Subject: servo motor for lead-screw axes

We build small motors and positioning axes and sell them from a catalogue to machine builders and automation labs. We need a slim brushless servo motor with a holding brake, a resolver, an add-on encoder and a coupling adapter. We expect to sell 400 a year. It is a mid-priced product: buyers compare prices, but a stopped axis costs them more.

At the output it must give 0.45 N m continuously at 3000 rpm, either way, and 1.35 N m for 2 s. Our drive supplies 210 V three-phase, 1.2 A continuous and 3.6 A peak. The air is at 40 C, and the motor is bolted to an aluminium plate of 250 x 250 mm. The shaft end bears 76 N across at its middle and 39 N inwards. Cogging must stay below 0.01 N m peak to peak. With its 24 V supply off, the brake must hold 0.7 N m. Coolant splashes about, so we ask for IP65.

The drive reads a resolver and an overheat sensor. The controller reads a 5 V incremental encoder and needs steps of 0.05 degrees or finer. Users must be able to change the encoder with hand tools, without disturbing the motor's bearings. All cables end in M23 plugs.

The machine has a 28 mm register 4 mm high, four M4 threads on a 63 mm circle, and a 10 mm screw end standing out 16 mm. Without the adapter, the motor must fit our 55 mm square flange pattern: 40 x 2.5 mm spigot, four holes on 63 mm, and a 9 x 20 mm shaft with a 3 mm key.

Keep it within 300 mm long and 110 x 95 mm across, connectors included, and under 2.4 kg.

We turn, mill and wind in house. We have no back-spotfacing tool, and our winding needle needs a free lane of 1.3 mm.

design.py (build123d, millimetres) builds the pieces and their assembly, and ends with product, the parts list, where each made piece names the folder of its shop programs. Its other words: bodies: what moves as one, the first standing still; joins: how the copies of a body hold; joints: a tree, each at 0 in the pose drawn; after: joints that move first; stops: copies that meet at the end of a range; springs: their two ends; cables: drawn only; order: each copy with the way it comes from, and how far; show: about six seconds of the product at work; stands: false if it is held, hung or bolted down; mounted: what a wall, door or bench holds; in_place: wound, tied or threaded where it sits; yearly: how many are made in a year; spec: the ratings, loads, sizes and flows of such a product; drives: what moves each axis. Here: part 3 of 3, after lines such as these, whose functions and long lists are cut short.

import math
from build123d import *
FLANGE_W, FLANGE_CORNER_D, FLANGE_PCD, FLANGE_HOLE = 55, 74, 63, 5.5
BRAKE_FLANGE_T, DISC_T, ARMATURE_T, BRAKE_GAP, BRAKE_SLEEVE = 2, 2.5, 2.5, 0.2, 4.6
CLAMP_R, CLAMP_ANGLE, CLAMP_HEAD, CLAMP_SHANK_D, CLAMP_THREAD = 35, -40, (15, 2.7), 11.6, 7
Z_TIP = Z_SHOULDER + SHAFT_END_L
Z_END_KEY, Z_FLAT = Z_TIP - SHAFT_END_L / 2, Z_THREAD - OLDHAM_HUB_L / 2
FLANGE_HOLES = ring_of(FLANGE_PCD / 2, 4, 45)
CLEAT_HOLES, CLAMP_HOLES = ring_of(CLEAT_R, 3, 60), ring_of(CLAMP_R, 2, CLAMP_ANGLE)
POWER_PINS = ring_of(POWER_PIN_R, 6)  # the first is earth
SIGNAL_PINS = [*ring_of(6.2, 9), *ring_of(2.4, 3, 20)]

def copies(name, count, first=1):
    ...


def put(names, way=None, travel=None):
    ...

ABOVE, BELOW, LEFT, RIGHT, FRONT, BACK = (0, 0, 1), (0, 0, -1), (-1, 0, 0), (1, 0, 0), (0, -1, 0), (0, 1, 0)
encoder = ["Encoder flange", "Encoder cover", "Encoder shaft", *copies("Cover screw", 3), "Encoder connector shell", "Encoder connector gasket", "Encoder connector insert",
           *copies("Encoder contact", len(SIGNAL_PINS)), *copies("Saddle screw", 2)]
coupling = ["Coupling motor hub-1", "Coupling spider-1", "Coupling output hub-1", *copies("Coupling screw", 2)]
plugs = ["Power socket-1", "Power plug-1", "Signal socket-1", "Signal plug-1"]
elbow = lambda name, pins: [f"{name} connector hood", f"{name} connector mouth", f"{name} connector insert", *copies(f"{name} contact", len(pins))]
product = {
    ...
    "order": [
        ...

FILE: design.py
        # Each hood comes with its leads, which go through flange and port into the open well; it hangs aside on them while the flange is screwed down. The far one goes first.
        put(["Connector gasket-2"], LEFT, 10), put(["Resolver connector base"], LEFT, 15), put(copies("Base screw", 4, 5), LEFT, 30), put(["Swivel O-ring-2"], LEFT, 10),
        put(elbow("Resolver", SIGNAL_PINS), LEFT, 25), put(["Locking screw-2"], FRONT, 10),
        put(["Connector gasket-1"], LEFT, 10), put(["Power connector base"], LEFT, 15), put(copies("Base screw", 4), LEFT, 30), put(["Swivel O-ring-1"], LEFT, 10),
        put([*elbow("Power", POWER_PINS), "Power connector earth spring"], LEFT, 25), put(["Locking screw-1"], FRONT, 10),
        put(["Earth washer"], BELOW, 25), put(["Earth terminal", "Earth terminal sleeve"], BELOW, 25), put(["Earth spring washer"], BELOW, 25), put(["Earth screw"], BELOW, 30),
        put(["Resolver stator", "Resolver windings", "Resolver rotor", "Resolver rotor coil"], BELOW, 35), put(["Resolver nut"], BELOW, 20),
        put(copies("Resolver cleat", 3), BELOW, 30), put(copies("Cleat screw", 3), BELOW, 35),
        put(["Oldham hub-1"], BELOW, 15), put(["Set screw-1"], RIGHT, 10),
        {"group": "rear end", "steps": [put(["Rear shield"]), put(["Rear O-ring-1"], ABOVE, 10), put(["Rear O-ring-2"], BELOW, 10)]},
        put(["@rear end"], BELOW, 30), put(copies("Rear screw", 4), BELOW, 40),
        put(plugs[:2], BELOW, 30), put(plugs[2:], BELOW, 30), {"put": ["Cable tie-1"], "in_place": "tied"},
        # The encoder always goes on with its connector to the front; the controller takes the index's angle as an offset when it homes.
        {"group": "encoder", "steps": [put(encoder), put(["Oldham hub-2"], ABOVE, 15), put(["Set screw-2"], BACK, 10), put(["Oldham disc"], ABOVE, 10)]},
        put(["@encoder"], BELOW, 30),
        *[put([name], (x / CLAMP_R, y / CLAMP_R, 0), 20) for name, (x, y) in zip(copies("Encoder clamp", 2), CLAMP_HOLES)],
        put(copies("Clamp screw", 2), BELOW, 55),
        # The machine's shaft slides into the output hub as the adapter is bolted on, and is clamped through the key hole.
        put(["Output key"], RIGHT, 10), put(coupling, ABOVE, 20), put(["Adapter"], ABOVE, 55),
        *[{"put": [f"Flange {piece}-{k}"], "path": [[0, 0, -drop], [x, y, 0]]} for k, (x, y) in enumerate(FLANGE_HOLES, 1) for piece, drop in (("washer", 3), ("screw", 18))],
        put(["Rating plate"], FRONT, 10),
    ],
    "show": [{"move": {"brake release": BRAKE_GAP}, "seconds": 0.4}, {"move": {"rotor": 720}, "seconds": 2}, {"move": {"rotor": -180}, "seconds": 2.2},
             {"move": {"rotor": 0}, "seconds": 1}, {"move": {"brake release": 0}, "seconds": 0.4}],
    "stands": False,
    "mounted": ["Adapter-1"],
    "spec": {
        "grams": 1950,
        "volts": 210, "watts": 141, "ip": 65,
        "mates": [["Adapter-1", f"PCD {FLANGE_PCD}"]],
        "loads": [{"on": "Shaft-1", "newtons": 76, "way": [0, 1, 0], "at": [0, 0, Z_END_KEY]}, {"on": "Shaft-1", "newtons": 39, "way": [0, 0, -1], "at": [0, 0, Z_TIP]}, {"joint": "rotor", "newton_metres": 1.35}],
    },
}
